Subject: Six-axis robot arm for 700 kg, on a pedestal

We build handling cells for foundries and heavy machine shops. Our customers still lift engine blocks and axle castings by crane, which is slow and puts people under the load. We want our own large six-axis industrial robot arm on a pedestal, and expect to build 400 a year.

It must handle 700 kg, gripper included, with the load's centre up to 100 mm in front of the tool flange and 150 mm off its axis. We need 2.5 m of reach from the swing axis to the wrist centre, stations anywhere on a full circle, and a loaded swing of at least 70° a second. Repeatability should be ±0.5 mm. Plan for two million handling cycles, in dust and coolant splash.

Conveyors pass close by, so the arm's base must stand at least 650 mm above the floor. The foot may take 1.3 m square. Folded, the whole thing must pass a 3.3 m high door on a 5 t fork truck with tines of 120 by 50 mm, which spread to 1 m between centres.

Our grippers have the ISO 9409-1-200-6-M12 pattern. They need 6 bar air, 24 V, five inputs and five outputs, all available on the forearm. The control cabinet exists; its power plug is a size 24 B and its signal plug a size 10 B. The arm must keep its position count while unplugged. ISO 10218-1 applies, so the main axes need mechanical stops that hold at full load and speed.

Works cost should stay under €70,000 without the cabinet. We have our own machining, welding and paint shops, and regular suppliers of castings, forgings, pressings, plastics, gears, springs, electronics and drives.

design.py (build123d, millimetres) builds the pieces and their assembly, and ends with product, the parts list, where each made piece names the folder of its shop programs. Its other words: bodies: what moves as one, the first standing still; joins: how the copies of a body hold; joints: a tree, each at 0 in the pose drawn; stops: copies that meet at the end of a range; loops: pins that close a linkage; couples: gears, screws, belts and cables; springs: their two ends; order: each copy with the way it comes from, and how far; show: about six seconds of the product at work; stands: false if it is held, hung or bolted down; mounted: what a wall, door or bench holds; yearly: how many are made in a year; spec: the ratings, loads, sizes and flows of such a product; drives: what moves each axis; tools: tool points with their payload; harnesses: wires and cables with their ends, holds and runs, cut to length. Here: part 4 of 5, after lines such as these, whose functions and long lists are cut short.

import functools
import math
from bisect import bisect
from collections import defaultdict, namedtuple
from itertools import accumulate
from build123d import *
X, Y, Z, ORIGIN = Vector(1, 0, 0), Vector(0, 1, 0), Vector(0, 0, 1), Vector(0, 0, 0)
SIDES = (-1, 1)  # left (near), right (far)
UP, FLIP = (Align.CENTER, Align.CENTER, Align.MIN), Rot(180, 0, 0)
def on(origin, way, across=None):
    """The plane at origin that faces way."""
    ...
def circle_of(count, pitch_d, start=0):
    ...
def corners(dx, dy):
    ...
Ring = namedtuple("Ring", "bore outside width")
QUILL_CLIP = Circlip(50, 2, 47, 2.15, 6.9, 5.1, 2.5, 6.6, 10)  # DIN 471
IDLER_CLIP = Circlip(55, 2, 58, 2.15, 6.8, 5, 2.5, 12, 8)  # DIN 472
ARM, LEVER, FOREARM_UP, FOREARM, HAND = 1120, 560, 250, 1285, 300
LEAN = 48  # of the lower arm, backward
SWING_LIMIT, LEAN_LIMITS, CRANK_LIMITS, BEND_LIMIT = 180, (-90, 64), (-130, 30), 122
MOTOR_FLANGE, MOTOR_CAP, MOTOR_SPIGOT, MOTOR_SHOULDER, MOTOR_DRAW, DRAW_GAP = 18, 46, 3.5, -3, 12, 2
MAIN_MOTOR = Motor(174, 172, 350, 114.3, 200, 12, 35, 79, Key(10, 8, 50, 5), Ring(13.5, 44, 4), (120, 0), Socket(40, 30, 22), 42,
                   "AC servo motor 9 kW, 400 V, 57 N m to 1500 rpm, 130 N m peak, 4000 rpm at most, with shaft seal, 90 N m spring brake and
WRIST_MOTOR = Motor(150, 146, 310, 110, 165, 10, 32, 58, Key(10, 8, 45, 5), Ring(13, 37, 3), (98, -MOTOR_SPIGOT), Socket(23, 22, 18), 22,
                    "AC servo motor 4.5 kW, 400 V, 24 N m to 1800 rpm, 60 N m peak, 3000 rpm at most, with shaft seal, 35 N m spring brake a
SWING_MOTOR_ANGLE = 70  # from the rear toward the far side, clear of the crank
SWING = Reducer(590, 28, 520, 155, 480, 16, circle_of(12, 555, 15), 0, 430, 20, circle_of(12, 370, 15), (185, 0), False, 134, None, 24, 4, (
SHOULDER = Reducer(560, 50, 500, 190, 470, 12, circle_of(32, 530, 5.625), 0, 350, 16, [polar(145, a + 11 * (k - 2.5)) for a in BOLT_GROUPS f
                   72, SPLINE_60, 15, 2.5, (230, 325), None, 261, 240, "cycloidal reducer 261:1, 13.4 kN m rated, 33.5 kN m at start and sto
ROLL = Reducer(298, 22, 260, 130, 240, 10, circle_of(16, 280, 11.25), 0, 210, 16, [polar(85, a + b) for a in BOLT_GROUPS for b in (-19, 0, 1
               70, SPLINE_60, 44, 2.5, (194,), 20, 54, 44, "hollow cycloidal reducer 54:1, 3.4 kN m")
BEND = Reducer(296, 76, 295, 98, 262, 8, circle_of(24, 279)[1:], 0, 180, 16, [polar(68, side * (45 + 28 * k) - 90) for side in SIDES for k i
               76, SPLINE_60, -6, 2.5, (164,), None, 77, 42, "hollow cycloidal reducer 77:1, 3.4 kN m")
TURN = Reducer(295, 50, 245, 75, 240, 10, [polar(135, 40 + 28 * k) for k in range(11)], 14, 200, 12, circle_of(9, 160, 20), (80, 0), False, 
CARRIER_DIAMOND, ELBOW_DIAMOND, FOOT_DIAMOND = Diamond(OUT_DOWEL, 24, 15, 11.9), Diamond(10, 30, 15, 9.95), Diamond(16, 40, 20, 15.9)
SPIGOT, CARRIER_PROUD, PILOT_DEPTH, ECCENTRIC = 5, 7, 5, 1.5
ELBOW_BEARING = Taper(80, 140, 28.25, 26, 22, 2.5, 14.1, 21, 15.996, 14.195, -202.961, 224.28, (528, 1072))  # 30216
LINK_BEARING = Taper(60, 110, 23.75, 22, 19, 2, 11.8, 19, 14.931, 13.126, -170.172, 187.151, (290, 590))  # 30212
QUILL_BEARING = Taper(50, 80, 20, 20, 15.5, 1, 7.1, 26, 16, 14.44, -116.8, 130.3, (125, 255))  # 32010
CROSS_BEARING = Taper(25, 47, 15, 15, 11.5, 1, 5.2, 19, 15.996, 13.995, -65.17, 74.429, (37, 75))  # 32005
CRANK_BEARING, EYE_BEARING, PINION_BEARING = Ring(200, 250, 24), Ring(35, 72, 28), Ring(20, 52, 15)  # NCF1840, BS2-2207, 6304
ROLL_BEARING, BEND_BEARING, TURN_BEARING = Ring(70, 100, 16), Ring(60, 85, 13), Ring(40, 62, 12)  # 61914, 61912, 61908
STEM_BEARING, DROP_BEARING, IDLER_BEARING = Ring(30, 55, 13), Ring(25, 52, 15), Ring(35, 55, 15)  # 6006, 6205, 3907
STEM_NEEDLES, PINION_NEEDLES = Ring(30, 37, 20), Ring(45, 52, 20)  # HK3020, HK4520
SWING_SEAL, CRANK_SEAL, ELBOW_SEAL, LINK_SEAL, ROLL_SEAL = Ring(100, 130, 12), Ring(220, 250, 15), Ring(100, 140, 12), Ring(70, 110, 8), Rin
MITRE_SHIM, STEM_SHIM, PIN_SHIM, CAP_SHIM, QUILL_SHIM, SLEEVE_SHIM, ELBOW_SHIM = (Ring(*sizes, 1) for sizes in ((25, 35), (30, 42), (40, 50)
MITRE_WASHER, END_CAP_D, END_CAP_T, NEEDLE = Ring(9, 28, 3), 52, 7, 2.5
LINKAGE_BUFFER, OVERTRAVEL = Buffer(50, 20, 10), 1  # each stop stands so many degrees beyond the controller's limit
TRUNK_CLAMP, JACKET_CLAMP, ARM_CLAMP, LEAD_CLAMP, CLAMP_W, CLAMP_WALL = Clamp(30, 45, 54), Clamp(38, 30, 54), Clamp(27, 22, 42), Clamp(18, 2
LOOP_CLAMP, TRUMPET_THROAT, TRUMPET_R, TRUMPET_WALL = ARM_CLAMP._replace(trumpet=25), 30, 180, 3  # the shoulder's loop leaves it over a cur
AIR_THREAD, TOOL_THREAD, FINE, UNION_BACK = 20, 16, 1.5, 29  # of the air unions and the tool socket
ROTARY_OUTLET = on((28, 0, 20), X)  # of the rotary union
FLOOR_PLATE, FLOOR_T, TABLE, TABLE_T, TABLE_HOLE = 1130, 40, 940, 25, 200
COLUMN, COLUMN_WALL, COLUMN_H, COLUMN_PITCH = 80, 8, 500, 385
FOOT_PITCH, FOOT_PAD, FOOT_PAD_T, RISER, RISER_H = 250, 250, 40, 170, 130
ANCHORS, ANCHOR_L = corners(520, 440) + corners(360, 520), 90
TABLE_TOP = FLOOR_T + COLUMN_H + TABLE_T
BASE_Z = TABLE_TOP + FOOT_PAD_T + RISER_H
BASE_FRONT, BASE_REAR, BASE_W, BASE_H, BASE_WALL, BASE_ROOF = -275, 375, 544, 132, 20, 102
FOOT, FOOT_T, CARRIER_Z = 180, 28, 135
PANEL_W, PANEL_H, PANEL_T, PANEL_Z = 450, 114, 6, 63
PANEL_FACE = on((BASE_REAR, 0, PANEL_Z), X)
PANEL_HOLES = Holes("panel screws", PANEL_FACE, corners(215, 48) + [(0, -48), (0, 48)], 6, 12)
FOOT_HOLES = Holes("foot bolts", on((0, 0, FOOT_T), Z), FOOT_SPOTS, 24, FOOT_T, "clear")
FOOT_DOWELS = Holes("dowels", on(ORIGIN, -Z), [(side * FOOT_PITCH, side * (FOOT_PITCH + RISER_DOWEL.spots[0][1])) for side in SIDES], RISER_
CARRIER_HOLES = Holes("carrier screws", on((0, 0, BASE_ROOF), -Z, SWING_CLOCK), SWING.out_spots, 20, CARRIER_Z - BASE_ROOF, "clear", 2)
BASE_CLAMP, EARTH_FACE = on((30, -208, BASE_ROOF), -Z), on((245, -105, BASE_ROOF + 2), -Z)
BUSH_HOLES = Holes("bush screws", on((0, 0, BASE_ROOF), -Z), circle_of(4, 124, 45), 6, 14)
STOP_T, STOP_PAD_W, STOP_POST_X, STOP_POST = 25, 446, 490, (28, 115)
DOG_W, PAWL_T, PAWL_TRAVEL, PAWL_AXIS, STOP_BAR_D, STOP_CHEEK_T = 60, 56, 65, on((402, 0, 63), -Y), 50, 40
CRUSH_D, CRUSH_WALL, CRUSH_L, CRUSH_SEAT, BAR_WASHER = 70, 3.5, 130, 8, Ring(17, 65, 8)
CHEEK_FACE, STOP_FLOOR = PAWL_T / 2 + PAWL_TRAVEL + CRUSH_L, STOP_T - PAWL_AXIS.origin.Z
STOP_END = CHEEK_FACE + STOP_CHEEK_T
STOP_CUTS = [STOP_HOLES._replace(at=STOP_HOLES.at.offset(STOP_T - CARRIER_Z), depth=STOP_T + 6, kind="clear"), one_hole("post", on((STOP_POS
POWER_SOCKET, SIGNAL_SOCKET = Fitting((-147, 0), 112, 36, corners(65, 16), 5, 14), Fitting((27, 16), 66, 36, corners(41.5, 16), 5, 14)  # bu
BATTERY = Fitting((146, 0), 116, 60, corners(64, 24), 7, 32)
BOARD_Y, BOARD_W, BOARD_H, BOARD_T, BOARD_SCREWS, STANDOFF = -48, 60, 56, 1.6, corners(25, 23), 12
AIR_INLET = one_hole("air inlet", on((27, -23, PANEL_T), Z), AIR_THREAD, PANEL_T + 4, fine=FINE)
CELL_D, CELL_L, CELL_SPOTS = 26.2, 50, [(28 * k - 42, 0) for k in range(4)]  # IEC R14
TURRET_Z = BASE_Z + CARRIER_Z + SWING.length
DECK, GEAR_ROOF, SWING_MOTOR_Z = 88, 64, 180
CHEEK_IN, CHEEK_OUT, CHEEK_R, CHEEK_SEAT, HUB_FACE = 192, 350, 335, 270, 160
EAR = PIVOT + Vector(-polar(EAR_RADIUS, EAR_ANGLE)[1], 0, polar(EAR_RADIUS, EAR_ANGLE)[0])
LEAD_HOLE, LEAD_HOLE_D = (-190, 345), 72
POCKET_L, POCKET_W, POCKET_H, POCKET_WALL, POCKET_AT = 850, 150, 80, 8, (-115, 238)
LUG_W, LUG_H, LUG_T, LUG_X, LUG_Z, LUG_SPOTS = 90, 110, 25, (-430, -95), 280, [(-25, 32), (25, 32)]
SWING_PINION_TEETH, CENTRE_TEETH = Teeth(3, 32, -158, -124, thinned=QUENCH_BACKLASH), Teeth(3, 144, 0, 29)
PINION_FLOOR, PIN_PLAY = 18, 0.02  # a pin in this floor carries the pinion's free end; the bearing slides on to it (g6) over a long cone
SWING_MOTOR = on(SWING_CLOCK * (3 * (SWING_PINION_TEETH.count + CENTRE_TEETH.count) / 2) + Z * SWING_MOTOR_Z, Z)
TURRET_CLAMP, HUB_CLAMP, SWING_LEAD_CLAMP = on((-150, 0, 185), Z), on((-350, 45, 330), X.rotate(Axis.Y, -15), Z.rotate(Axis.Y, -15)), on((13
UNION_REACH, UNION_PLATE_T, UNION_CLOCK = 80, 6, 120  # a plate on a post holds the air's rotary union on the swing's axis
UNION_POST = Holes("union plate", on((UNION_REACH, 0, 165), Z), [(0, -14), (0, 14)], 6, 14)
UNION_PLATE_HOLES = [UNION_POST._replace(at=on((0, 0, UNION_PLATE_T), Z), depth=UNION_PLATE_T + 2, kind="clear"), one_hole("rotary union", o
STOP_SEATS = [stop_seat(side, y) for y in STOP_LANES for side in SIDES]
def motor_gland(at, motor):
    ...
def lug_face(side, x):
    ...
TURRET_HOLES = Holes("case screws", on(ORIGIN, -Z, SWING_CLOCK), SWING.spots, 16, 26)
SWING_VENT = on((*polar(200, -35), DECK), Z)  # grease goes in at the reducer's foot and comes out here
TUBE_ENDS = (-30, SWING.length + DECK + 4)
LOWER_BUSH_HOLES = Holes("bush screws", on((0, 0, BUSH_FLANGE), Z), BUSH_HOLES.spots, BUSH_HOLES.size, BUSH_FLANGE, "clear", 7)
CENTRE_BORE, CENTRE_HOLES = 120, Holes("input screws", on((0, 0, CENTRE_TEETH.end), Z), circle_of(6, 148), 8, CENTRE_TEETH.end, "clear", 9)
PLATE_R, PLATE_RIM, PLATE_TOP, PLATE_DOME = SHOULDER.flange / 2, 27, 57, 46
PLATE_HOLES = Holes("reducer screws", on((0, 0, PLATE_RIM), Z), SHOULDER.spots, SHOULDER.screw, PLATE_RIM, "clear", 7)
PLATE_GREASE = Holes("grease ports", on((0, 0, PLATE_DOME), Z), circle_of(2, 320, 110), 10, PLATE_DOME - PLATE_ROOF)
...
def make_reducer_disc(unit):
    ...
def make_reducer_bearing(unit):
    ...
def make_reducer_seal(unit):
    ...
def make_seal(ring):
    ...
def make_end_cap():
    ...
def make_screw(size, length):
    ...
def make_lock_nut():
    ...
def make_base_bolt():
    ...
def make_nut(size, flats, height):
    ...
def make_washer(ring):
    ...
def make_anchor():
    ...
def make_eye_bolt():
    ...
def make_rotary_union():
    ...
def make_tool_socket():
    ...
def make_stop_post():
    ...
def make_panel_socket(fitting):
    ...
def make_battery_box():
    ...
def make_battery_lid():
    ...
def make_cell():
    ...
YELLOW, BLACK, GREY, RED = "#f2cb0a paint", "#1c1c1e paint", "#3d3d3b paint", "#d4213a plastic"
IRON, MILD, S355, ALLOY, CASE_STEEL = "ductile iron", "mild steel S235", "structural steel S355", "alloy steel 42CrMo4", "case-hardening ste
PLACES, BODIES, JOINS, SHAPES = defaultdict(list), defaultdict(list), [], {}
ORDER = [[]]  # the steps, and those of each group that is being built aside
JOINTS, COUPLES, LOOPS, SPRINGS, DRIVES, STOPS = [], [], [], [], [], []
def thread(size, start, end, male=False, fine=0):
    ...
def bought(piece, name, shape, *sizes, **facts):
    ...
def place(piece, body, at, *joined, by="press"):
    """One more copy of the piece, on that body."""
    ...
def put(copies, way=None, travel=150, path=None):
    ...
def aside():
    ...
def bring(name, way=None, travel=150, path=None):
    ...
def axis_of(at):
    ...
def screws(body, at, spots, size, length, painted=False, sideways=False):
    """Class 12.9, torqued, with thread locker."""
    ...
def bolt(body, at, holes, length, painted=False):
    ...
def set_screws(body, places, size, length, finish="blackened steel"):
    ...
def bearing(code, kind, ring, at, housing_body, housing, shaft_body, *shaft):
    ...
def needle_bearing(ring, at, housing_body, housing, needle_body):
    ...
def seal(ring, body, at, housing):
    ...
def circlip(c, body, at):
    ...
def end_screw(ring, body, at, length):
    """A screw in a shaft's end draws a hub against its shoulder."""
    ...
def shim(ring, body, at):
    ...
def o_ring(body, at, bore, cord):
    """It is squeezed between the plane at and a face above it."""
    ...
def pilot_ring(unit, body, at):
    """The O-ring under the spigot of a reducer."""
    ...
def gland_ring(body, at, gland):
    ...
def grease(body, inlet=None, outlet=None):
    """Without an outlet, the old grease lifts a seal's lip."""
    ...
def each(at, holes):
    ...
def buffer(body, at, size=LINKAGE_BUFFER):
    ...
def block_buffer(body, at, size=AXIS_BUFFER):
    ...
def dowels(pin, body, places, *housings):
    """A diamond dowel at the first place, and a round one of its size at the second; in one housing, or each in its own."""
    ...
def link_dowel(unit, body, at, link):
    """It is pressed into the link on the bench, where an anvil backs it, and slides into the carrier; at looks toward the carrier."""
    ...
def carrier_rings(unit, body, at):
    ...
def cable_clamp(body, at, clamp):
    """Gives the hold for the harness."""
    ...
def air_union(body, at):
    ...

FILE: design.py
def end_cap(body, at, housing):
    put(place(bought("Sealing cap", "sealing cap VK 52 x 7, nbr on steel", make_end_cap, material="rubber NBR", finish="black rubber", grams=25), body, at, housing), axis_of(at), 30)


def hinge(name, base, body, at, axis, **more):
    JOINTS.append({"name": name, "type": "hinge", "on": base, "moves": body, "at": list(at.position), "axis": list(axis), **more})


def geared(body, base, at, axis, drive, ratio, follower, driver, **more):
    hinge(body, base, body, at, axis)
    COUPLES.append({"follows": body, "drive": drive, "ratio": ratio, "between": [follower, driver], **more})


def meshing(line, clock, teeth, other):
    """How far the other gear stands turned, so that it meshes with one that is turned by clock; line is the way from this one to it."""
    return line + 180 + ((line - clock) * teeth.count + 180) / other.count

def servo(axis, motor, body, at, sockets, clock=0, ball_bodies=(None, None)):
    kind, fixed = "Main motor" if motor is MAIN_MOTOR else "Wrist motor", at * Rot(0, 0, sockets)

    def part(name, shape, share, material, finish, **facts):
        return bought(f"{kind} {name}", motor.name, shape, motor, material=material, finish=finish, grams=round(1000 * motor.kg * share), **facts)
    tapped = [thread(MOTOR_DRAW, (0, 0, -motor.shaft_l), (0, 0, 2.4 * MOTOR_DRAW - motor.shaft_l))]
    copies = {"housing": place(part("housing", make_motor_housing, 0.21, "aluminium A356", BLACK), body, fixed),
              "stator": place(part("stator", make_motor_stator, 0.38, "copper", "copper"), body, fixed),
              "rotor": place(part("rotor", make_motor_rotor, 0.27, "steel C45", "bright steel", threads=tapped), f"{axis} rotor", at * Rot(0, 0, clock)),
              "brake": place(part("brake", make_motor_brake, 0.12, "steel C45", "zinc steel"), body, fixed),
              "encoder": place(part("encoder", make_motor_encoder, 0.001, "FR4", "green plastic"), body, fixed),
              "cap": place(part("encoder cap", make_motor_cap, 0.01, "PBT-GF30", RED), body, fixed)}
    for z, ball_body in zip(motor_bearings(motor), ball_bodies):
        copies[z] = place(part("bearing", make_motor_bearing, 0.004, "bearing steel 100Cr6", "ground steel"), ball_body or body, at * Pos(0, 0, z))
    MOTORS[axis] = (motor, fixed, copies)
    return copies


def on_motor(axis, piece, at):
    """A keyed pinion or hub is pushed on the motor's shaft and screwed fast."""
    motor, body = MOTORS[axis][0], f"{axis} rotor"
    copy = put(place(piece, body, at), -axis_of(at))
    end_screw(motor.washer, body, at * Pos(0, 0, -motor.shaft_l - DRAW_GAP) * FLIP, 25)
    return copy


def reducer(kind, unit, at, case_body, carrier_body, input_body, clock=0, carrier_clock=0):
    def part(name, shape, share, material=ALLOY, finish="ground steel", **facts):
        return bought(f"{kind} reducer {name}", unit.name, shape, unit, material=material, finish=finish, grams=round(1000 * unit.kg * share), **facts)
    case_share, carrier_share, input_share, disc_share = (0.31, 0.45, 0.008, 0.075) if unit is SHOULDER else (0.37, 0.41, 0.019 if "hollow" in unit.name else 0.012, 0.06)
    out = at * Rot(0, 0, carrier_clock)
    tapped = [] if unit.through else [thread(unit.out_screw, (x, y, unit.length), (x, y, unit.length - carrier_thread(unit))) for x, y in unit.out_spots]
    flange = [] if unit.spline else [thread(CENTRE_HOLES.size, (x, y, -unit.stub), (x, y, -8)) for x, y in CENTRE_HOLES.spots]
    case = [thread(unit.screw, (x, y, 0), (x, y, unit.flange_t)) for x, y in unit.spots if unit is ROLL]
    case += [thread(10, case_port(unit).origin, case_port(unit).offset(-10).origin)] if unit.port else []
    return [place(part("case", make_reducer_case, case_share, finish=YELLOW if unit is BEND else BLACK, threads=case), case_body, at),
            place(part("carrier", make_reducer_carrier, carrier_share, finish="blackened steel", threads=tapped), carrier_body, out),
            place(part("input gear", make_reducer_input, input_share, threads=flange), input_body, at * Rot(0, 0, clock)),
            *[place(part("crankshaft", make_reducer_crankshaft, 0.016), carrier_body, out * Pos(x, y)) for x, y in circle_of(3, 2 * reducer_radii(unit)[1])],
            *[place(part("cycloid disc", make_reducer_disc, disc_share), carrier_body, out * Pos(side * ECCENTRIC, 0, z)) for side, z in zip(SIDES, reducer_levels(unit)[2:5:2])],
            *[place(part("main bearing", make_reducer_bearing, 0.016, "bearing steel 100Cr6"), case_body, at * Pos(0, 0, z)) for z in main_bearings(unit)],
            place(part("seal", make_reducer_seal, 0.001, "rubber NBR", "black rubber"), case_body, at * Pos(0, 0, unit.length - CARRIER_PROUD) * FLIP)]


def drive(joint, rated, peak, speed, **more):
    copies = MOTORS[joint][2]
    DRIVES.append({"joint": joint, "by": [copies["stator"], copies["rotor"]], "rated": rated, "peak": peak, "speed": speed, "brake": True, **more})


MOTORS, HOLDS = {}, {}


# ======== Putting it together
def build_pedestal():
    floor = put(place("Floor plate", "base", Pos()))
    spots = [(i * COLUMN_PITCH, j * COLUMN_PITCH) for i in (-1, 0, 1) for j in (-1, 0, 1) if i or j]
    columns = put([place("Column", "base", Pos(x, y, FLOOR_T), floor, by="weld") for x, y in spots], Z)  # all MAG fillet welds
    table = put(place("Table", "base", Pos(0, 0, TABLE_TOP - TABLE_T), *columns, by="weld"), Z)
    for x, y in corners(FOOT_PITCH, FOOT_PITCH):
        pad = put(place("Foot pad", "base", Pos(x, y, TABLE_TOP), table, by="weld"), Z)
        put(place("Riser block", "base", Pos(x, y, BASE_Z - RISER_H) * Rot(0, 0, 180 * (y < 0)), pad, by="weld"), Z)
    dowels(FOOT_DIAMOND, "base", [AT_BASE * Pos(x, -y) for x, y in FOOT_DOWELS.spots], "Riser block-4", "Riser block-2")
    put([place(bought("Floor anchor", f"ROD M20x{ANCHOR_L}", make_anchor), "base", Pos(x, y, ANCHOR_L)) for x, y in ANCHORS], Z)  # each goes on 170 deep, bonded in the concrete
    put([place(bought("Washer M20", "ISO7089 M20", make_washer, Ring(21, 37, 3)), "base", Pos(x, y, FLOOR_T)) for x, y in ANCHORS], Z)
    put([place(bought("Nut M20", "ISO4032 M20", make_nut, 20, 30, 18), "base", Pos(x, y, FLOOR_T + 3)) for x, y in ANCHORS], Z)


def build_swing_stop():
    at = AT_BASE * Pos(0, 0, CARRIER_Z)
    middle = at * PAWL_AXIS.location
    ends = [middle * Pos(0, 0, CHEEK_FACE), middle * Rot(0, 180, 0) * Pos(0, 0, CHEEK_FACE)]
    aside()
    foot = put(place("Swing stop", "base", at))
    cheeks = put([place("Stop cheek", "base", end, foot, by="weld") for end in ends], Z)  # MAG fillet welds all round, lined up on a mandrel
    tubes = [put(place("Crush tube", "base", end, cheek), path=[list(-axis_of(end) * 2 * CRUSH_SEAT), [0, 0, 150]]) for end, cheek in zip(ends, cheeks)]
    pawl = put(place("Stop pawl", "stop pawl", middle * Pos(0, 0, -PAWL_T / 2)), Z)
    put(place("Stop bar", "base", middle), -Y, 2 * STOP_END + 20)  # greased; it also ties the two cheeks together
    for end in ends:
        end_screw(BAR_WASHER, "base", end * Pos(0, 0, STOP_CHEEK_T), 35)
    post = bought("Stop post", "stop pin 28 x 115 with urethane sleeve and stud M16", make_stop_post, material="steel C45", finish="black rubber", grams=420, threads=[thread(16, (0, 0, 0), (0, 0, -24), True)])
    put(place(post, "base", at * Pos(STOP_POST_X, 0, STOP_T)), Z, 40)  # for the long dogs of a narrowed range
    bring("swing stop", Z)
    bolt("base", at, STOP_CUTS[0], 45)
    JOINTS.append({"name": "stop pawl", "type": "slide", "on": "base", "moves": "stop pawl", "at": list(middle.position), "axis": list(Y), "range": [-PAWL_TRAVEL, PAWL_TRAVEL]})
    STOPS.extend({"joint": "stop pawl", "at": side * PAWL_TRAVEL, "between": [pawl, tube]} for side, tube in zip(SIDES, tubes))


def build_swing():
    aside()
    turret = put(place("Turret", "turret", AT_TURRET))
    put(seal(SWING_SEAL, "turret", AT_TURRET * Pos(0, 0, GEAR_ROOF + SWING_SEAL.width + 1) * FLIP, turret), -Z)
    put(place("Pinion pin", "turret", AT_TURRET * SWING_MOTOR.offset(PINION_FLOOR - SWING_MOTOR_Z).location, turret), Z, 200)
    seat = AT_TURRET * TURRET_HOLES.at.location
    put(pilot_ring(SWING, "turret", seat), -Z)
    aside()
    case, carrier, shaft = put(reducer("Swing", SWING, seat, "turret", "base", "centre gear"))[:3]
    carrier_rings(SWING, "base", seat)
    grease("turret", seat * case_port(SWING).location)
    at_gear = AT_TURRET * Pos(0, 0, SWING.stub) * Rot(0, 0, SWING_MOTOR_ANGLE)
    gear = put(place("Centre gear", "centre gear", at_gear), Z)
    bolt("centre gear", at_gear, CENTRE_HOLES, 35)
    bring("swing reducer", -Z, 250)
    screws("turret", AT_TURRET * TURRET_HOLES.at.offset(SWING.flange_t).location, SWING.spots, 16, 50)
    aside()
    base = put(place("Base", "base", AT_BASE))
    link_dowel(SWING, "base", seat * Pos(0, 0, SWING.length) * FLIP, base)
    tube = put(place("Cable tube", "base", AT_BASE * Pos(0, 0, CARRIER_Z), base), Z)
    put(place("Lower cable bush", "base", AT_BASE * BUSH_HOLES.at.location), -Z)
    bolt("base", AT_BASE * BUSH_HOLES.at.location, LOWER_BUSH_HOLES, 16)
    build_swing_stop()
    bring("base", -Z, 350)
    bolt("base", AT_BASE, CARRIER_HOLES, 60)
    put(place("Cable bush", "base", AT_BASE * Pos(0, 0, CARRIER_Z + TUBE_ENDS[1]), tube), Z)
    put(place(bought("Earth screw", "ISO4762 M6x10", make_screw, 6, 10, finish="zinc steel"), "base", AT_BASE * EARTH_FACE.offset(1).location), -Z, 20)  # on the earth wire's ring
    HOLDS["base"] = cable_clamp("base", AT_BASE * BASE_CLAMP.location, TRUNK_CLAMP)
    for name, at, clamp in (("turret", TURRET_CLAMP, JACKET_CLAMP), ("hub", HUB_CLAMP, LOOP_CLAMP), ("deck", SWING_LEAD_CLAMP, LEAD_CLAMP)):
        HOLDS[name] = cable_clamp("turret", AT_TURRET * at.location, clamp)
    post = AT_TURRET * UNION_POST.at.location
    put(place("Union plate", "turret", post), Z)
    bolt("turret", post, UNION_PLATE_HOLES[0], 16)
    union = bought("Rotary union", "ball-bearing rotary push-in elbow, bulkhead M20 x 1.5, for 10 mm tube, 10 bar", make_rotary_union, material="brass C360", finish="nickel", grams=120,
                   threads=[thread(AIR_THREAD, (0, 0, 0), (0, 0, -12), True, FINE)])
    put(place(union, "turret", post * UNION_PLATE_HOLES[1].at.location * Rot(0, 0, UNION_CLOCK)), Z, 60)
    limits = [("elbow", "Crank-1", limit) for limit in CRANK_LIMITS] + [("shoulder", "Lower arm-1", limit - LEAN) for limit in LEAN_LIMITS]
    for at, (joint, link, limit) in zip(STOP_SEATS, limits):
        STOPS.append({"joint": joint, "at": limit + math.copysign(OVERTRAVEL, limit), "between": [link, block_buffer("turret", AT_TURRET * at.location)]})
    grease("turret", outlet=AT_TURRET * SWING_VENT.location)
    bring("swing unit", Z, 200)
    put([place(bought("Washer M24", "ISO7089 M24", make_washer, Ring(25, 44, 4)), "base", at) for at in each(AT_BASE, FOOT_HOLES)], Z, 30)
    put([place(bought("Base bolt", "ISO4017 M24x70", make_base_bolt, finish="blackened steel"), "base", at * Pos(0, 0, 4)) for at in each(AT_BASE, FOOT_HOLES)], Z, 75)
    at, clock = AT_TURRET * SWING_MOTOR.location, meshing(SWING_MOTOR_ANGLE, SWING_MOTOR_ANGLE, CENTRE_TEETH, SWING_PINION_TEETH)
    put(gland_ring("turret", at, motor_gland(Plane.XY, MAIN_MOTOR)), Z)
    aside()
    put(servo("swing", MAIN_MOTOR, "turret", at, 0, clock).values())
    pinion = on_motor("swing", "Swing pinion", at * Rot(0, 0, clock))
    put(bearing("6304", "ball", PINION_BEARING, at * Pos(0, 0, SWING_PINION.start), "swing rotor", pinion, "turret"), -Z)
    bring("swing motor", Z, 900)
    screws("turret", at * Pos(0, 0, MOTOR_FLANGE), circle_of(4, MAIN_MOTOR.circle, 45), 12, 35)
    hinge("swing", "base", "turret", AT_TURRET, Z, range=[-SWING_LIMIT, SWING_LIMIT])
    geared("centre gear", "turret", AT_TURRET, Z, "swing", -SWING.ratio, shaft, carrier, unit=True)
    geared("swing rotor", "turret", at, Z, "centre gear", -CENTRE_TEETH.count / SWING_PINION_TEETH.count, pinion, gear)
    drive("swing", 11000, 25000, 80)  # 57 and 130 N m x 225 x 0.86


def build_shoulder():
    aside()
    arm = put(place("Lower arm", "lower arm", AT_ARM))
    for at in (*ARM_BUFFERS, FOLD_BUFFER):
        buffer("lower arm", AT_ARM * at.location)
    for at in (CRANK_GREASE, *ELBOW_GREASE):
        grease("lower arm", AT_ARM * at.location)
    for name, at in (("arm", SIDE_CLAMP), ("ear", EAR_CLAMP)):
        HOLDS[name] = cable_clamp("lower arm", AT_ARM * at.location, ARM_CLAMP)
    hub = AT_CRANK * along_y().location
    put(bearing("NCF1840", "full complement cylindrical roller", CRANK_BEARING, hub * Pos(0, 0, CRANK_BEARING_Y), "lower arm", arm, "crank"), -Y)
    put(seal(CRANK_SEAL, "lower arm", hub * Pos(0, 0, ARM_HUB_LEFT + CRANK_SEAL.width) * FLIP, arm), -Y)
    link_dowel(SHOULDER, "lower arm", AT_ARM * ARM_HOLES.at.location, arm)
    aside()
    crank = put(place("Crank", "crank", AT_CRANK))
    link_dowel(SHOULDER, "crank", AT_CRANK * CRANK_HOLES.at.location, crank)
    put(place("Crank journal", "crank", hub), Y)
    bolt("crank", AT_CRANK, JOURNAL_HOLES, 45)
    bring("crank", -Y, 400)
    bring("arm and crank", Z, 700)
    hinge("shoulder", "turret", "lower arm", AT_CRANK, Y, range=[limit - LEAN for limit in LEAN_LIMITS], after={"elbow": -13})
    hinge("elbow", "turret", "crank", AT_CRANK, Y, range=list(CRANK_LIMITS), after={"shoulder": -50 - LEAN})
    for side, joint, body, lean in zip(SIDES, ("elbow", "shoulder"), ("crank", "lower arm"), (0, LEAN)):
        seat = (0, side * (CHEEK_SEAT + SHOULDER.flange_t), 0)
        inward, outward = AT_CRANK * along_y(seat, -side).offset(-SHOULDER.seat).location, AT_CRANK * along_y(seat, side).location
        aside()
        case, carrier, shaft = put(reducer("Shoulder", SHOULDER, inward, "turret", body, f"{joint} rotor", 0, -lean))[:3]
        carrier_rings(SHOULDER, body, inward * Rot(0, 0, -lean))
        bring(f"{joint} reducer", Y * side, 250)
        length, level = carrier_bolt(SHOULDER)
        screws(body, outward * Pos(0, 0, SHOULDER.seat - level) * Rot(0, 0, lean), SHOULDER.out_spots, 16, length)
        put(pilot_ring(SHOULDER, "turret", inward), Y * side)
        put(place("Motor plate", "turret", outward), Y * side)
        bolt("turret", outward, PLATE_HOLES, 90, True)
        grease("turret", *each(outward, PLATE_GREASE))
        put(gland_ring("turret", outward, motor_gland(Plane.XY.offset(PLATE_TOP), MAIN_MOTOR)), Y * side)
        aside()
        put(servo(joint, MAIN_MOTOR, "turret", outward * Pos(0, 0, PLATE_TOP), 90 * side).values())
        on_motor(joint, "Motor hub", outward * Pos(0, 0, PLATE_TOP))
        bring(f"{joint} motor", Y * side)
        screws("turret", outward * Pos(0, 0, PLATE_TOP + MOTOR_FLANGE), circle_of(4, MAIN_MOTOR.circle, 45), 12, 35)
        geared(f"{joint} rotor", "turret", outward, Y, joint, SHOULDER.ratio, shaft, carrier, unit=True)
        drive(joint, 13300, 30000, 80)  # 57 and 130 N m x 261 x 0.9; at full reach the elbow holds 12800 N m, and link and balancers leave the shoulder 11300 at most


def build_elbow():
    aside()
    housing, at = put(place("Elbow housing", "forearm", AT_ELBOW)), AT_ELBOW * NOSE_FACE.location
    dowels(ELBOW_DIAMOND, "forearm", [at * Pos(x, y) for x, y in NOSE_DOWELS], housing)
    tube = put(place("Forearm", "forearm", at), -X)
    put(seal(ROLL_SEAL, "forearm", at * Pos(0, 0, BULKHEAD - ROLL_SEAL.width - 1), tube), -X)
    screws("forearm", at * Pos(0, 0, NOSE_FLANGE), NOSE_SPOTS, 16, 50, True, sideways=True)
    grease("forearm", at * ROLL_GREASE.location)
    for seat in LEVER_BUFFERS:
        buffer("forearm", AT_ELBOW * seat.location)
    bring("upper arm", Z, 300)
    pin = put(place("Elbow pin", "forearm", AT_ELBOW * along_y().location, housing), -Y, 450)
    put(place("Elbow spacer", "forearm", AT_ELBOW * along_y().location), Y)
    for side in SIDES:
        at = AT_ARM * along_y((0, 0, ARM), side).location
        put(seal(ELBOW_SEAL, "lower arm", at * Pos(0, 0, ELBOW_SEAL_Y + ELBOW_SEAL.width) * FLIP, "Lower arm-1"), Y * side)
        put(bearing("30216", "taper roller", ELBOW_BEARING, at * Pos(0, 0, ELBOW_CUP) * FLIP, "lower arm", "Lower arm-1", "forearm", pin), Y * side)
        put(shim(ELBOW_SHIM, "lower arm", at * Pos(0, 0, ELBOW_CUP)), Y * side)  # sets the bearings' preload
        put(place("Trunnion", "lower arm", at), Y * side)
        bolt("lower arm", at, TRUNNION_HOLES, 30)
    eyes = [("crank", AT_CRANK * Pos(LEVER, 0, 0)), ("forearm", AT_ELBOW * Pos(LEVER, 0, 0))]
    aside()
    link = put(place("Link", "link", AT_LINK))
    for k, (body, centre) in enumerate(eyes):
        for side in SIDES:
            at = centre * along_y(side=side).location
            put(bearing("30212", "taper roller", LINK_BEARING, at * Pos(0, 0, LINK_RIB), "link", link, body, f"Link pin-{k + 1}"), Y * side, 60)
            put(seal(LINK_SEAL, "link", at * Pos(0, 0, LINK_HALF - 1 - LINK_SEAL.width), link), Y * side, 30)
        grease("link", AT_LINK * LINK_GREASE[k].location)
    bring("link", X, 800)
    for body, centre in eyes:
        at = centre * along_y().location
        aside()
        put(place("Pin sleeve", body, at))
        put(shim(PIN_SHIM, body, at * Pos(0, 0, PIN_END)), -Y)  # sets the bearings' preload
        bring(f"{body} pin sleeve", Y, 120)
        put(place("Link pin", body, at), -Y, 230)  # it is drawn in through the sleeve, which backs the far cone
        bolt(body, at, LINK_PIN_CUTS[0], 20)
        screws(body, at * Pos(0, 0, SLEEVE_SCREW), [(0, 0)], 16, 65)
    for side, piece in zip(SIDES, ("Left counterweight", "Right counterweight")):
        at = AT_CRANK * Pos(0, side * (TAIL + WEIGHT_PLATE_T), 0)
        put(place("Weight plate", "crank", at * side_view(WEIGHT_PLATE_T * (side < 0)).location), Y * side)
        put(place(piece, "crank", at), Y * side)
        bolt("crank", at, weight_cuts(side)[1], 85, True)
        ring = bought("Eye bolt", "lifting eye bolt DIN 580 M12", make_eye_bolt, material="steel C45", finish="blackened steel", grams=170, threads=[thread(12, (0, 0, 0), (0, 0, -20.5), True)])
        put(place(ring, "crank", at * weight_eye(side).at.location * Rot(0, 0, 90)), weight_eye(side).at.z_dir, 30)
    hinge("elbow pin", "lower arm", "forearm", AT_ELBOW, Y)
    hinge("link foot", "crank", "link", eyes[0][1], Y)
    LOOPS.append({"between": ["link", "forearm"], "at": list(eyes[1][1].position), "axis": list(Y)})


def with_cups(name, housing, front, rear, way, travel):
    """Both cups are seated in the bare housing, which then slips over the front cone: no press force passes through the rollers."""
    aside()
    put(housing)
    for cup, side in zip((front, rear), SIDES):
        put(cup, way * side, travel)
    bring(name, way, travel)

def build_cartridge():
    """The two mitre gears that the long tubes drive, one inside the other."""
    at = AT_WRIST * on(ORIGIN, X, -Y).location
    aside()
    quill = put(place("Bend mitre gear", "bend shaft", at))
    put(needle_bearing(STEM_NEEDLES, at * Pos(0, 0, QUILL_END - STEM_NEEDLES.width), "bend shaft", quill, "turn shaft needles"), X)
    cartridge = place("Bearing cartridge", "wrist", at)
    front, rear = (bearing("32010", "taper roller", QUILL_BEARING, at * seat, "wrist", cartridge, "bend shaft", quill) for seat in (Pos(0, 0, QUILL_RIB[0]) * FLIP, Pos(0, 0, QUILL_RIB[1])))
    mesh, preload = (shim(QUILL_SHIM, "bend shaft", at * Pos(0, 0, z - QUILL_SHIM.width)) for z in (QUILL_SEAT, QUILL_CLIP_Z))
    for copy in (mesh, front[1]):
        put(copy, X, 250)
    with_cups("cartridge with cups", cartridge, front[0], rear[0], X, 250)
    for copy in (rear[1], preload, circlip(QUILL_CLIP, "bend shaft", at * Pos(0, 0, QUILL_CLIP_Z))):
        put(copy, X, 250)
    aside()
    stem = put(place("Turn mitre shaft", "turn shaft", at))
    put(shim(STEM_SHIM, "turn shaft", at * Pos(0, 0, STEM_SEAT - STEM_SHIM.width)), X, 250)
    put(bearing("6006", "ball", STEM_BEARING, at * Pos(0, 0, STEM_SEAT), "bend shaft", quill, "turn shaft", stem), X, 250)
    bring("turn mitre shaft", -X, 250)
    put(place("Turn muff", "turn shaft", at, stem), X)
    put(place("Bend muff", "bend shaft", at, quill), X)
    bring("cartridge", X, 300)
    bolt("wrist", at, CARTRIDGE_HOLES, 25)
    return quill, stem


def loose_mitre(body, at, shaft, path=None):
    """at: the apex, with z along the shaft toward it."""
    put(shim(MITRE_SHIM, body, at * Pos(0, 0, DROP_SEAT_Z)), axis_of(at), path=path)
    gear = put(place("Turn mitre gear", body, at * FLIP, shaft), axis_of(at), path=path)
    end_screw(MITRE_WASHER, body, at * Pos(0, 0, -TURN_MITRE.front), 16)
    for step in ORDER[-1][-2:] if path else ():
        del step["from"], step["travel"]
        step["path"] = path
    return gear


def build_bend(quill):
    at, clock, axis = AT_WRIST * BEND_SEAT.location, 180 / BEND_MITRE.count, AT_WRIST * on(ORIGIN, -Y).location
    outer, inner = axis * Rot(0, 0, clock), axis * Rot(0, 0, 180 / TURN_MITRE.count)
    put(pilot_ring(BEND, "wrist", at), -Y)
    aside()
    shaft, sleeve = put(place("Cross shaft", "cross shaft", inner)), place("Bend sleeve", "bend sleeve", outer)
    front, rear = (bearing("32005", "taper roller", CROSS_BEARING, inner * seat, "bend sleeve", sleeve, "cross shaft", shaft) for seat in (Pos(0, 0, CROSS_CUPS[0]) * FLIP, Pos(0, 0, CROSS_CUPS[1])))
    for copy in (shim(MITRE_SHIM, "cross shaft", inner * Pos(0, 0, STEM_SEAT - MITRE_SHIM.width)), front[1], place("Bearing spacer", "cross shaft", inner)):
        put(copy, -Y)
    with_cups("sleeve with cups", sleeve, front[0], rear[0], -Y, 150)
    for copy in (rear[1], shim(SLEEVE_SHIM, "bend sleeve", outer * Pos(0, 0, SLEEVE_SEAT - SLEEVE_SHIM.width))):
        put(copy, -Y)
    case, carrier, gear = put(reducer("Bend", BEND, at, "wrist", "hand", "bend sleeve", clock), -Y)[:3]
    JOINS.append([gear, sleeve, "press"])
    mitre = loose_mitre("cross shaft", inner * Pos(0, 0, -DROP_Y), shaft)
    carrier_rings(BEND, "hand", at)
    bring("bend reducer", -Y, 200)
    screws("wrist", at * Pos(0, 0, BEND.flange_t), BEND.spots, BEND.screw, 90, True)
    hinge("bend", "wrist", "hand", AT_WRIST, Y, range=[90 - BEND_LIMIT, 90 + BEND_LIMIT])
    geared("bend sleeve", "wrist", AT_WRIST, Y, "bend", BEND.ratio, gear, carrier, unit=True)
    geared("bend shaft", "wrist", AT_WRIST, X, "bend sleeve", 1, quill, sleeve)
    return shaft, mitre


def build_turn(stem, cross_shaft, cross_mitre):
    idler_clock = meshing(90, 90, DROP_TEETH, IDLER_TEETH)
    wheel_clock = meshing(90, idler_clock, IDLER_TEETH, INPUT_TEETH)
    at_drop, at_idler, at_wheel = AT_WRIST * Pos(0, DROP_Y, 0) * Rot(0, 0, 90), AT_WRIST * Pos(0, IDLER_Y, 0) * Rot(0, 0, idler_clock), AT_WRIST * Rot(0, 0, wheel_clock)
    aside()
    housing = put(place("Bend housing", "hand", AT_WRIST))
    link_dowel(BEND, "hand", AT_WRIST * BEND_SEAT.offset(BEND.length).location * FLIP, housing)
    grease("hand", *[AT_WRIST * port.at.location for port in HAND_GREASE])
    aside()
    pinion = put(place("Drop pinion", "drop shaft", at_drop))
    for z, way in zip(DROP_BEARINGS, SIDES):
        put(bearing("6205", "ball", DROP_BEARING, at_drop * Pos(0, 0, z), "hand", housing, "drop shaft", pinion), Z * way)
    bring("drop shaft", -Z, 220)
    put(shim(CAP_SHIM, "hand", at_drop * Pos(0, 0, TURN_FACE_Z)), -Z)  # takes up the bearings' end play
    cap = AT_WRIST * DROP_CAP_HOLES.at.location
    put(place("Drop cap", "hand", cap), -Z)  # on flange sealant
    screws("hand", cap * Pos(0, 0, SIDE_COVER_T), DROP_CAP_HOLES.spots, 6, 16, True)
    mitre = loose_mitre("drop shaft", at_drop, pinion, [[0, 0, 40], [0, -150, 0]])
    aside()
    idler = put(place("Idler gear", "idler", at_idler))
    put(bearing("3907", "double row angular contact ball", IDLER_BEARING, at_idler * Pos(0, 0, IDLER_BEARING_Z), "idler", idler, "hand"), -Z, 40)
    put(circlip(IDLER_CLIP, "idler", at_idler * Pos(0, 0, IDLER_BEARING_Z - IDLER_CLIP.thick)), -Z, 40)
    bring("idler", path=[[0, 6.45, 0], [0, 0, -2.5], [0, 70, 0], [0, 0, -100]])
    put(place("Idler pin", "hand", at_idler), -Z, 80)
    screws("hand", at_idler * Pos(0, 0, IDLER_SCREW_Z) * FLIP, [(0, 0)], 10, 25)  # with thread sealant
    bring("bend housing", -Y, 400)
    bolt("hand", AT_WRIST, HAND_HOLES, 35)
    cover = AT_WRIST * COVER_HOLES.at.location
    put(place("Side cover", "hand", cover), -Y, 40)  # on flange sealant
    screws("hand", cover * Pos(0, 0, SIDE_COVER_T), SIDE_COVER_SPOTS, 6, 16, True)
    at = AT_WRIST * TURN_SEAT.location
    put(gland_ring("hand", AT_WRIST, TURN_GLAND), -Z)
    aside()
    wheel = put(place("Input wheel", "input wheel", at_wheel))
    case, carrier, gear = put(reducer("Turn", TURN, at, "hand", "flange", "input wheel", -90 - wheel_clock), -Z)[:3]
    JOINS.append([gear, wheel, "press"])
    bring("turn reducer", -Z)
    screws("hand", at * Pos(0, 0, TURN.flange_t - TURN.sink), TURN.spots, 10, 50)
    aside()
    flange = put(place("Tool flange", "flange", at * Pos(0, 0, TURN.length)))
    link_dowel(TURN, "flange", at * Pos(0, 0, TURN.length) * FLIP, flange)
    bring("tool flange", -Z, 50)
    bolt("flange", at * Pos(0, 0, TURN.length), FLANGE_HOLES, 30)
    hinge("turn", "hand", "flange", at, Z, range=[-360, 360])
    geared("input wheel", "hand", at, Z, "turn", TURN.ratio, gear, carrier, unit=True)
    geared("idler", "hand", at_idler * Pos(0, 0, IDLER_TEETH.end), Z, "input wheel", -INPUT_TEETH.count / IDLER_TEETH.count, idler, wheel)
    geared("drop shaft", "hand", at_drop, Z, "idler", -IDLER_TEETH.count / DROP_TEETH.count, pinion, idler)
    geared("cross shaft", "hand", AT_WRIST, Y, "drop shaft", 1, cross_mitre, mitre)
    geared("turn shaft needles", "wrist", AT_WRIST, X, "bend", 1, stem, cross_shaft)
    geared("turn shaft", "turn shaft needles", AT_WRIST, X, "cross shaft", 1, stem, cross_shaft)


def build_wrist():
    """It is built and shimmed on the bench, and comes off the forearm as a unit."""
    at = AT_WRIST * on((ROLL_FACE_X, 0, 0), -X).location
    put(pilot_ring(ROLL, "forearm", at), -X)
    aside()
    housing = put(place("Wrist housing", "wrist", AT_WRIST))
    link_dowel(ROLL, "wrist", AT_WRIST * WRIST_HOLES.at.location, housing)
    quill, stem = build_cartridge()
    aside()
    case, carrier, gear = put(reducer("Roll", ROLL, at, "forearm", "wrist", "roll shaft", 180))[:3]
    carrier_rings(ROLL, "wrist", at)
    grease("forearm", outlet=at * case_port(ROLL).location)
    bring("roll reducer", X)
    length, level = carrier_bolt(ROLL)
    screws("wrist", at * Pos(0, 0, level) * FLIP, ROLL.out_spots, ROLL.out_screw, length)
    hinge("roll", "forearm", "wrist", at, X, range=[-360, 360])
    geared("roll shaft", "forearm", at, X, "roll", ROLL.ratio, gear, carrier, unit=True)
    build_turn(stem, *build_bend(quill))
    end_cap("wrist", AT_WRIST * along_y((0, WRIST_CAP_Y, 0)).location, housing)  # the meshes are checked through this hole
    grease("wrist", *[AT_WRIST * port.at.location for port in WRIST_GREASE])
    bring("wrist", -X)
    screws("forearm", at * Pos(0, 0, -BELL_GRIP) * FLIP, ROLL.spots, 10, 40, True, sideways=True)


def build_drive_tubes():
    """They are nested on the bench, where an anvil backs each wheel, and go in from behind as one; their front splines float in the wrist."""
    housing, at = "Elbow housing-1", AT_SHAFTS * Pos(0, 0, GEAR_RIM_X)
    put(seal(ROLL_SEAL, "forearm", AT_SHAFTS * Pos(0, 0, GEAR_WALL_X - ROLL_BEARING.width - ROLL_SEAL.width - 1), housing), X)
    put(needle_bearing(PINION_NEEDLES, AT_ELBOW * PINION_SEAT.at.offset(-PINION_SEAT.depth).location, "forearm", housing, "forearm"), X)  # for the roll pinion's free end
    seat = ("forearm", housing)
    for name, code, ring, x in (("Roll", "61914", ROLL_BEARING, GEAR_WALL_X - ROLL_BEARING.width), ("Bend", "61912", BEND_BEARING, BEND_BEARING_X), ("Turn", "61908", TURN_BEARING, TURN_HUB_X)):
        body = f"{name.lower()} shaft"
        aside()
        wheel = put(place(f"{name} wheel", body, AT_SHAFTS))
        put(bearing(code, "ball", ring, AT_SHAFTS * Pos(0, 0, x), *seat, body, wheel), -X)
        put(place(f"{name} shaft", body, AT_SHAFTS, wheel), -X)  # with retaining compound
        if name == "Roll":
            neck = shaft_cuts(ROLL_SHAFT)[1]
            put(o_ring(body, AT_SHAFTS * Pos(0, 0, neck.end - 3), round(neck.root), 3), -X)  # keeps the wrist's grease from creeping along the spline
        seat = (body, wheel)
    put(bearing("61908", "ball", TURN_BEARING, at, "forearm", None, *seat), X)
    for name in ("turn shaft", "bend and turn shafts", "drive tubes"):
        bring(name, X, 1500)  # a split plate between two wheels pushes on the outer ring
    put(shim(QUILL_SHIM, "forearm", at * Pos(0, 0, TURN_BEARING.width)), X)  # sets the wheels' end play
    dowels(ELBOW_DIAMOND, "forearm", [at * Pos(x, y) for x, y in GEAR_DOWELS.spots], housing)
    put(place("Gear cover", "forearm", at), X, 400)  # on flange sealant
    bolt("forearm", at, GEAR_COVER_HOLES, 30, True)
    grease("forearm", *each(at, GEAR_GREASE))
    air_union("forearm", at * AIR_OUTLET.at.location)
    socket = bought("Tool socket", "panel socket M12, A-coded, 17 poles, 30 V 1.5 A", make_tool_socket, material="brass C360", finish="nickel", grams=25, threads=[thread(TOOL_THREAD, (0, 0, 0), (0, 0, -10), True, FINE)])
    put(place(socket, "forearm", at * TOOL_OUTLET.at.location), X, 60)


def build_wrist_motors():
    shares = {"roll": [], "bend": [("bend motor balls", "roll")], "turn": [("turn motor front balls", "roll"), ("turn motor rear balls", "turn shaft needles")]}
    for name, stage in STAGES.items():
        at, clock = AT_SHAFTS * Pos(*MOTOR_SPOTS[name], WRIST_MOTOR_X), meshing(stage.angle, 0, stage.wheel, stage.pinion)
        put(gland_ring("forearm", at, motor_gland(Plane.XY, WRIST_MOTOR)), X, 400)
        aside()
        put(servo(name, WRIST_MOTOR, "forearm", at, 90 if name == "bend" else 180, clock, [body for body, _ in shares[name]] + [None, None]).values())
        pinion = on_motor(name, f"{name.capitalize()} pinion", at * Rot(0, 0, clock))
        bring(f"{name} motor", X, 500)
        screws("forearm", at * Pos(0, 0, MOTOR_FLANGE), circle_of(4, WRIST_MOTOR.circle, 45), 10, 30)
        base = "forearm"
        for body, driver in [*shares[name], (f"{name} rotor", f"{name} shaft")]:
            geared(body, base, at, X, driver, -stage.wheel.count / stage.pinion.count, pinion, f"{name.capitalize()} wheel-1")
            base = body
    drive("roll", 3400, 8000, 100)  # 24 and 60 N m x 180 x 0.8, and the reducer's rating
    drive("bend", 3400, 8000, 100, **{"with": "roll"})
    drive("turn", 1725, 4200, 160, **{"with": "bend"})  # its motor turns with roll as well
    HOLDS["elbow"] = cable_clamp("forearm", AT_ELBOW * ELBOW_CLAMP.location, ARM_CLAMP)


def build_balancer(side, name):
    way, can_body, rod_body = BALANCER_SPAN.normalized(), f"{name} can", f"{name} rod"
    can, rod = (on(pivot + Y * side * BALANCER_Y, way, (Y * side).cross(way)).location for pivot in (AT_ELBOW.position, AT_TURRET.position + EAR))
    pin = put(place("Ear pin", "turret", AT_TURRET * along_y(EAR, side).location, "Turret-1"), Y * side)
    aside()
    tube = put(place("Can tube", can_body, can))
    put(place("Can flange", can_body, can, tube, by="weld"), way)  # MAG, all round
    bottom = put(place("Can bottom", can_body, can, tube, by="weld"), -way)
    aside()
    guide = put(place("Rod guide", can_body, can, bottom))
    bush = bought("Rod bush", "wrapped composite bush 40 x 44 x 40, PTFE lined", make_washer, ROD_BUSH, material="steel DC01", finish="bronze", grams=79)
    for z, end in zip(ROD_BUSHES, SIDES):
        put(place(bush, can_body, can * Pos(0, 0, z), guide), way * end, 100)
    wiper = bought("Rod wiper", "rod wiper 40 x 50 x 7, nbr in a steel case", make_seal, ROD_WIPER, material="rubber NBR", finish="black rubber", grams=12)
    put(place(wiper, can_body, can * Pos(0, 0, ROD_BUSHES[0]) * FLIP, guide), -way, 60)
    bring(f"{name} rod guide", way, 700)
    for piece, size in zip(("Outer spring", "Middle spring", "Inner spring"), NEST):
        foot = can * Pos(0, 0, CAN_FLOOR + size.step)
        SPRINGS.append({"copy": put(place(piece, can_body, foot), way, 700), "from": [can_body, list(foot.position)], "to": [rod_body, list((rod * Pos(0, 0, SEAT_Z - size.step)).position)]})
    aside()
    put(place("Balancer rod", rod_body, rod))
    put(place("Spring seat", rod_body, rod), way)
    put(place(bought("Lock nut M24", "ISO7040 M24", make_lock_nut), rod_body, rod * Pos(0, 0, NUT_Z)), way)
    bring(rod_body, way, 1000)  # a press holds the springs down until the head is on
    aside()
    head = put(place("Can head", can_body, can))
    upper = put(place("Can eye", can_body, can * Rot(0, 180, 0), head, by="weld"), way)
    bring(f"{name} can head", way)
    bolt(can_body, can, CAN_HEAD_HOLES, 30, True)
    set_screws(can_body, each(can, JACK_HOLES), JACK_HOLES.size, 16, YELLOW)
    lower = put(place("Rod eye", rod_body, rod), -way)  # against the rod's shoulder, 400 N m and thread locker, while the jack screws hold the rod's flats out of the can
    ends = ((can, can_body, upper, "lower arm", f"Trunnion-{SIDES.index(side) + 1}"), (rod, rod_body, lower, "turret", pin))
    for at, body, lug, stud_body, stud in ends:
        put(bearing("BS2-2207", "sealed spherical roller", EYE_BEARING, at * along_y((0, -EYE_BEARING.width / 2, 0)).location, body, lug, stud_body, stud), Y * -side)
    bring(f"{name} balancer", Y * side, 500)
    for at, _, _, stud_body, _ in ends:
        put(place("Eye cap", stud_body, at * along_y().location), Y * side)
        screws(stud_body, at * along_y((0, 19, 0)).location, [(0, 0)], 12, 30)
    hinge(can_body, "lower arm", can_body, can, Y)
    JOINTS.append({"name": rod_body, "type": "slide", "on": can_body, "moves": rod_body, "at": list((can * Pos(0, 0, CAN_END)).position), "axis": list(way)})
    LOOPS.append({"between": [rod_body, "turret"], "at": list(rod.position), "axis": list(Y)})


def build_panel():
    at = AT_BASE * PANEL_FACE.location
    aside()
    put(place("Connector panel", "base", at))
    for fitting, piece, name in ((POWER_SOCKET, "Power socket", "size 24 B with six modules: 3 x 3 contacts of 40 A, 3 x 8 of 16 A, and earth, 400 V"), (SIGNAL_SOCKET, "Signal socket", "size 10 B with three modules of 17 contacts, 160 V 10 A")):
        bought(piece, f"heavy-duty panel socket {name}", make_panel_socket, fitting, material="aluminium A380", finish="grey paint", grams=4 * fitting.width)
        put(place(piece, "base", at * Pos(*fitting.spot, PANEL_T)), X, 60)
        screws("base", at * Pos(*fitting.spot, PANEL_T + fitting.flange), fitting.screws, 4, 10)
    air_union("base", at * AIR_INLET.at.location)
    box, name = at * Pos(*BATTERY.spot, PANEL_T), "panel battery box 4 x C with lid and leads, 6 V"
    put(place(bought("Battery box", name, make_battery_box, material="ABS", finish="black plastic", grams=90), "base", box), X, 60)
    put([place(bought("Backup cell", "alkaline cell LR14, 1.5 V", make_cell, material="steel DC01", finish="zinc steel", grams=68), "base", box * Pos(x, y, 2.9 - CELL_D / 2) * Rot(90 * (-1) ** k, 0, 0)) for k, (x, y) in enumerate(CELL_SPOTS)], X, 60)
    put(place(bought("Battery lid", name, make_battery_lid, material="ABS", finish="black plastic", grams=40), "base", box), X, 60)
    screws("base", box * Pos(0, 0, BATTERY.flange), BATTERY.screws, 4, 12)
    inside = at * Pos(BOARD_Y, 0, 0) * FLIP
    standoff = bought("Standoff", f"hexagon standoff M3 x {STANDOFF}, tapped through", make_nut, 3, 5.5, STANDOFF, material="brass C360", finish="brass", grams=2, threads=[thread(3, (0, 0, 0), (0, 0, STANDOFF))])
    put([place(standoff, "base", inside * Pos(x, y)) for x, y in BOARD_SCREWS], -X, 60)
    screws("base", at * Pos(BOARD_Y, 0, PANEL_T), BOARD_SCREWS, 3, 10)
    put(place("Backup board", "base", inside * Pos(0, 0, STANDOFF)), -X, 60)
    screws("base", inside * Pos(0, 0, STANDOFF + BOARD_T), BOARD_SCREWS, 3, 6)
    bring("connector panel", X, 300)
    screws("base", at * Pos(0, 0, PANEL_T), PANEL_HOLES.spots, 6, 16)


def build_fork_pocket(side, name):
    faces = [AT_TURRET * lug_face(side, x).location for x in LUG_X]
    aside()
    tube = put(place("Fork pocket", "turret", AT_TURRET * Pos(POCKET_AT[0], side * (CHEEK_OUT + LUG_T + POCKET_W / 2), POCKET_AT[1])))
    put([place("Pocket lug", "turret", at, tube, by="weld") for at in faces], Y * -side, 40)  # MAG fillet welds
    bring(f"{name} fork pocket", Y * side, 400)
    for at in faces:
        screws("turret", at * Pos(0, 0, LUG_T), LUG_SPOTS, 16, 45)


build_pedestal()
build_swing()
build_shoulder()
build_elbow()
build_wrist()
build_drive_tubes()
build_wrist_motors()
build_balancer(-1, "left")
build_balancer(1, "right")
build_panel()
build_fork_pocket(-1, "left")
build_fork_pocket(1, "right")


# ======== Electrics. The cabinet is left out; its two cables plug into the panel at the rear of the base.
# Rails: motor phases, 400 V from the cabinet's six-axis amplifier, for each main motor 28 A at rated torque (65 A peak), for each wrist motor 12 A (30);
#   brakes, 24 V, 1.5 A each from the stop board; encoders, 5 V, 0.3 A each from the amplifier; backup, 6 V, 2 mA from four cells through the backup board;
#   the tool, 24 V, 1.5 A, five inputs and five outputs from the cabinet's I/O board, through the signal socket to the tool socket; its air, 6 bar, from union to union.
# Each motor and its brake: one sheathed, screened servo cable to its M40 or M23 plug; the screen is earthed with the earth core at both ends.
#   Inside the base and the swing's tube, up to the turret's clamp, these cables run as fine-stranded single cores, which bear the twist.
# Every signal has a sheathed, screened twisted pair for 600 V from end to end. Each encoder, which also reports the winding's temperature, has three:
#   supply and data from the signal socket, and backup straight from the board, with its own return, so it counts on with the cabinet unplugged.
# Stop buttons and fence open the cabinet's two contactors, which cut phases and brake current.
# The cabinet holds the breaker and the fuses of these rails; the cells' fuse is on the backup board. The base has its own earth wire.
# The swing twists the 0.4 m on its axis by 450 degrees a metre; the pairs bear 500 and 540. The air hose runs apart, to a rotary union, and is not twisted.
def at_arm(*point):
    return list((AT_ARM * Pos(point)).position)


def at_elbow(*point):
    return list(AT_ELBOW.position + point)


def at_turret(x, y, z):
    return [x, y, TURRET_Z + z]


def at_base(x, y, z):
    return [x, y, BASE_Z + z]


def panel_end(socket, fitting, contacts, amps, mm2):
    return {"on": "Connector panel-1", "drawn": socket, "by": f"heavy-duty {contacts}", "at": at_base(BASE_REAR + PANEL_T - fitting.back, fitting.spot[0], PANEL_Z + fitting.spot[1]), "out": list(-X),
            "amps": amps, "mm2": mm2, "fitted_in_place": True}

def sleeved(*via):
    return {"via": list(via), "cover": "braid"}


def back_of(at, hole):
    return {"at": list((at * hole.at.offset(-UNION_BACK).location).position), "out": list(-X)}


def pair(mm2, start, end, cores, screen):
    """cores: net, pin, pin, amps; screen: its two pins."""
    CABLES.append({"kind": f"2x{mm2} screened twisted pair PTFE 600 V robot cable", "d": PAIR_D[mm2], "from": start, "to": end,
                   "cores": [[net, str(a), str(b), colour, amps] for (net, a, b, amps), colour in zip([*cores, ("GND", *screen, 0)], ("brown", "white", "screen"))]})


AT_COVER, AT_ROTARY, EARTH_PIN, PAIR_D = AT_SHAFTS * Pos(0, 0, GEAR_RIM_X), PLACES["Rotary union"][0], 34, {0.14: 3.7, 0.22: 4}
ENDS = {"power": panel_end("Power socket-1", POWER_SOCKET, EARTH_PIN + 1, 40, 10), "signal": panel_end("Signal socket-1", SIGNAL_SOCKET, 51, 10, 1), "backup": {"board": "Backup board-1", "ref": "J2"},
        "earth": {"on": "Earth screw-1", "by": "ring M6", "at": at_base(*EARTH_FACE.origin), "out": list(X), "row": list(-Z)},
        "earth splice": {"by": "splice", "at": at_base(200, -180, 58), "along": [-1, -0.25, 0]},
        "jackets": {"by": "strip", "body": "turret", "at": at_turret(*TURRET_CLAMP.origin + (CLAMP_W + 5, 0, JACKET_CLAMP.high)), "along": list(-X)},
        "air outlet": {"on": "Air union-1", "by": "fitting", **back_of(AT_COVER, AIR_OUTLET)},
        "rotary union": {"on": "Rotary union-1", "by": "fitting", "at": list((AT_ROTARY * ROTARY_OUTLET.location).position), "out": list(axis_of(AT_ROTARY * ROTARY_OUTLET.location))},
        "tool": {"on": "Gear cover-1", "drawn": "Tool socket-1", "by": "M12 17", "fitted_in_place": True, **back_of(AT_COVER, TOOL_OUTLET)}}
HOSE = {"kind": "PU hose 10x6.5", "d": 10}
CABLES = [HOSE | {"from": "rotary union", "to": "air outlet"}]
WIRES = [["PE", f"power.{EARTH_PIN}", "earth.1", "10 mm2 flex green-yellow"], ["PE", f"power.{EARTH_PIN + 1}", "earth splice.1", "10 mm2 flex green-yellow"],
         ["GND", "backup.13", "signal.31", "AWG24 black", 0.01], ["SENSE", "backup.14", "signal.32", "AWG24 white", 0.01]]
HEAVY_PINS, LIGHT_PINS = iter(range(1, 10)), iter(range(10, EARTH_PIN))  # the power socket's contacts of 40 and of 16 A
for n, axis in enumerate(("swing", "shoulder", "elbow", "roll", "bend", "turn"), 1):
    motor, seat, parts = MOTORS[axis]
    for end, part, plug in (("power", "housing", f"M{motor.socket.size} 6"), ("encoder", "cap", "M17 8")):
        ENDS[f"{axis} {end}"] = {"on": parts[part], "by": plug, "at": list((seat * Pos(motor_socket(motor, end == "encoder"))).position), "out": list(-axis_of(seat)), "keyed": "by the branch's length"}
    mm2, d, amps, pins = (10, 14, 28, HEAVY_PINS) if motor is MAIN_MOTOR else (2.5, 9, 12, LIGHT_PINS)
    cores = [*[(f"{phase}{n}", f"power.{next(pins)}", pin, mm2, colour, amps) for phase, pin, colour in (("U", 1, "brown"), ("V", 2, "black"), ("W", 6, "grey"))],
             ("PE", "earth splice.1" if motor is MAIN_MOTOR else f"power.{next(pins)}", 3, mm2, "green-yellow", 0),
             *[(net, f"power.{next(LIGHT_PINS)}", pin, 0.75, colour, 1.5) for net, pin, colour in ((f"BRAKE{n}", 4, "red"), ("BRAKE 0V", 5, "blue"))]]
    WIRES += [[net, source, f"jackets.{n}{pin}", f"{size} mm2 PTFE flex 600 V {colour}", load] for net, source, pin, size, colour, load in cores]
    CABLES.append({"kind": f"4x{mm2}+2x0.75 screened PTFE 600 V robot cable", "d": d, "from": "jackets", "to": f"{axis} power",
                   "cores": [*[[net, f"{n}{pin}", str(pin), f"{colour} {size} mm2", load] for net, _, pin, size, colour, load in cores], ["PE", f"{n}3", "3", "screen", 0]]})
    first = 5 * n - 4
    pair(0.22, "signal", f"{axis} encoder", [("5V", first, 1, 0.3), ("GND", first + 1, 2, 0.3)], (first + 2, 7))
    pair(0.14, "signal", f"{axis} encoder", [(f"DATA{n}+", first + 3, 4, 0.02), (f"DATA{n}-", first + 4, 5, 0.02)], (first + 2, 7))
    pair(0.14, "backup", f"{axis} encoder", [(f"VB{n}", 6 + n, 3, 0.01), ("GND", n, 6, 0.01)], (n, 8))
pair(0.22, "signal", "tool", [("24V", 34, 1, 1.5), ("0V", 35, 2, 1.5)], (36, 13))
for k in range(1, 6):
    pair(0.14, "signal", "tool", [(f"IN{k}", 34 + 3 * k, 2 + k, 0.01), (f"OUT{k}", 35 + 3 * k, 7 + k, 0.2)], (36 + 3 * k, 13 + k // 2))

BREAKOUTS = {"swing": (at_turret(228, 222, 210), (-0.2, 0.5, 1)), "shoulder": (at_turret(-270, 405, 420), (-1, 0.2, 0.75)), "elbow": (at_turret(-270, -405, 420), (-1, -0.2, 0.95)),
             "roll": (at_elbow(335, 175, 350), (1, -0.4, 0.6)), "bend": (at_elbow(385, 20, 112), (0.2, -1, 0)), "turn": (at_elbow(355, 206, 255), (1, 0, -0.1)),
             "tool": (at_elbow(228, 190, 372), (0.1, -0.3, 1)), "panel": (at_base(235, -45, 68), (-1, -0.7, 0))}
TAILS = {"swing": (131, 215), "shoulder": (260, 280), "elbow": (230, 310), "roll": (200, 235), "bend": (170, 230), "turn": (145, 200)}  # from the fork to the power and the encoder plug
HOLDS |= {f"{axis} fork": {"at": at, "along": list(along)} for axis, (at, along) in BREAKOUTS.items()}
LANE = HUB_CLAMP.origin.Y + 5
RUNS = [
    sleeved("power", 215, "earth splice", 180, "base"), sleeved("signal", 160, "panel fork", 280, "base"), sleeved("backup", 125, "panel fork"), ["power", 170, "earth"],
    sleeved("base", 840, at_base(-70, -190, 48), at_base(-125, -115, 28), at_base(-90, -35, 28), at_base(-32, -4, 70), at_base(-23, 0, 140), at_turret(-23, 0, 110), at_turret(-52, 0, 190), "jackets", 35, "turret"),
    sleeved("turret", 600, at_turret(-245, 60, 200), at_turret(-175, 140, 140), "deck"), sleeved("deck", 220, at_turret(225, 150, 125), "swing fork"),
    *[sleeved("turret", 595, at_turret(-245, 75 * side, 235), at_turret(-220, 190 * side, 315), at_turret(LEAD_HOLE[0], 330 * side, LEAD_HOLE[1]), f"{axis} fork") for side, axis in zip(SIDES, ("elbow", "shoulder"))],
    sleeved("turret", 255, at_turret(-275, 28, 245), "hub"), ["rotary union", 440, at_turret(-120, 75, 195), at_turret(-280, 55, 235), "hub"],
    sleeved("hub", 1065, at_turret(-360, LANE, 450), at_turret(-380, LANE, 600), at_arm(15, 60, 200), at_arm(-10, 95, 380), at_arm(-28, 165, 500), at_arm(-28, 205, 610), "arm"),
    sleeved("arm", 525, at_arm(108, 208, 880), at_arm(158, 208, 1080), "ear"),
    sleeved("ear", 800, at_elbow(85, 212, 95), at_elbow(-65, 212, 150), at_elbow(-130, 208, 265), at_elbow(-10, 204, 340), "elbow"),
    sleeved("elbow", 190, "roll fork"), sleeved("elbow", 215, "turn fork"), sleeved("elbow", 485, at_elbow(290, 212, 255), at_elbow(360, 200, 155), at_elbow(378, 110, 112), "bend fork"),
    sleeved("elbow", 97, "tool fork"), ["tool fork", 128, "air outlet"], sleeved("tool fork", 150, "tool"),
    *[run for axis, (power, encoder) in TAILS.items() for run in ([f"{axis} fork", power, f"{axis} power"], sleeved(f"{axis} fork", encoder, f"{axis} encoder"))]]
HARNESSES = [
    {"name": "Arm", "after": "@turn motor", "ends": ENDS, "holds": HOLDS, "runs": RUNS, "wires": WIRES, "cables": CABLES},
    {"name": "Air", "after": "@turn motor", "runs": [["inlet", 675, at_base(110, 15, 40), at_base(20, 0, 115), "stem"]], "cables": [HOSE | {"from": "inlet", "to": "stem"}],
     "ends": {"inlet": {"on": "Air union-2", "by": "fitting", **back_of(AT_BASE * PANEL_FACE.location, AIR_INLET)},
              "stem": {"on": "Rotary union-1", "by": "fitting", "at": list(AT_ROTARY.position - Z * UNION_BACK), "out": list(-Z)}}},
    {"name": "Cells", "after": "Backup board-1", "runs": [{"via": ["box", 200, at_base(300, 40, 62), "board"], "cover": "twisted"}],
     "ends": {"box": {"on": "Battery box-1", "by": "lead", "at": at_base(BASE_REAR + PANEL_T - BATTERY.back, BATTERY.spot[0] - 35, PANEL_Z), "out": list(-X)}, "board": {"board": "Backup board-1", "ref": "J1"}},
     "wires": [["BAT", "box.1", "board.1", "AWG24 red", 0.01], ["GND", "box.2", "board.2", "AWG24 black", 0.01]]}]


def copies(piece, part):
    return [at * part for at in PLACES[piece]]


if __name__ == "__main__":
    assembly = Compound(children=[
        *copies("Floor plate", make_floor_plate()),  # Floor plate
        *copies("Column", make_column()),  # Column
        *copies("Table", make_table()),  # Table
        *copies("Foot pad", make_foot_pad()),  # Foot pad
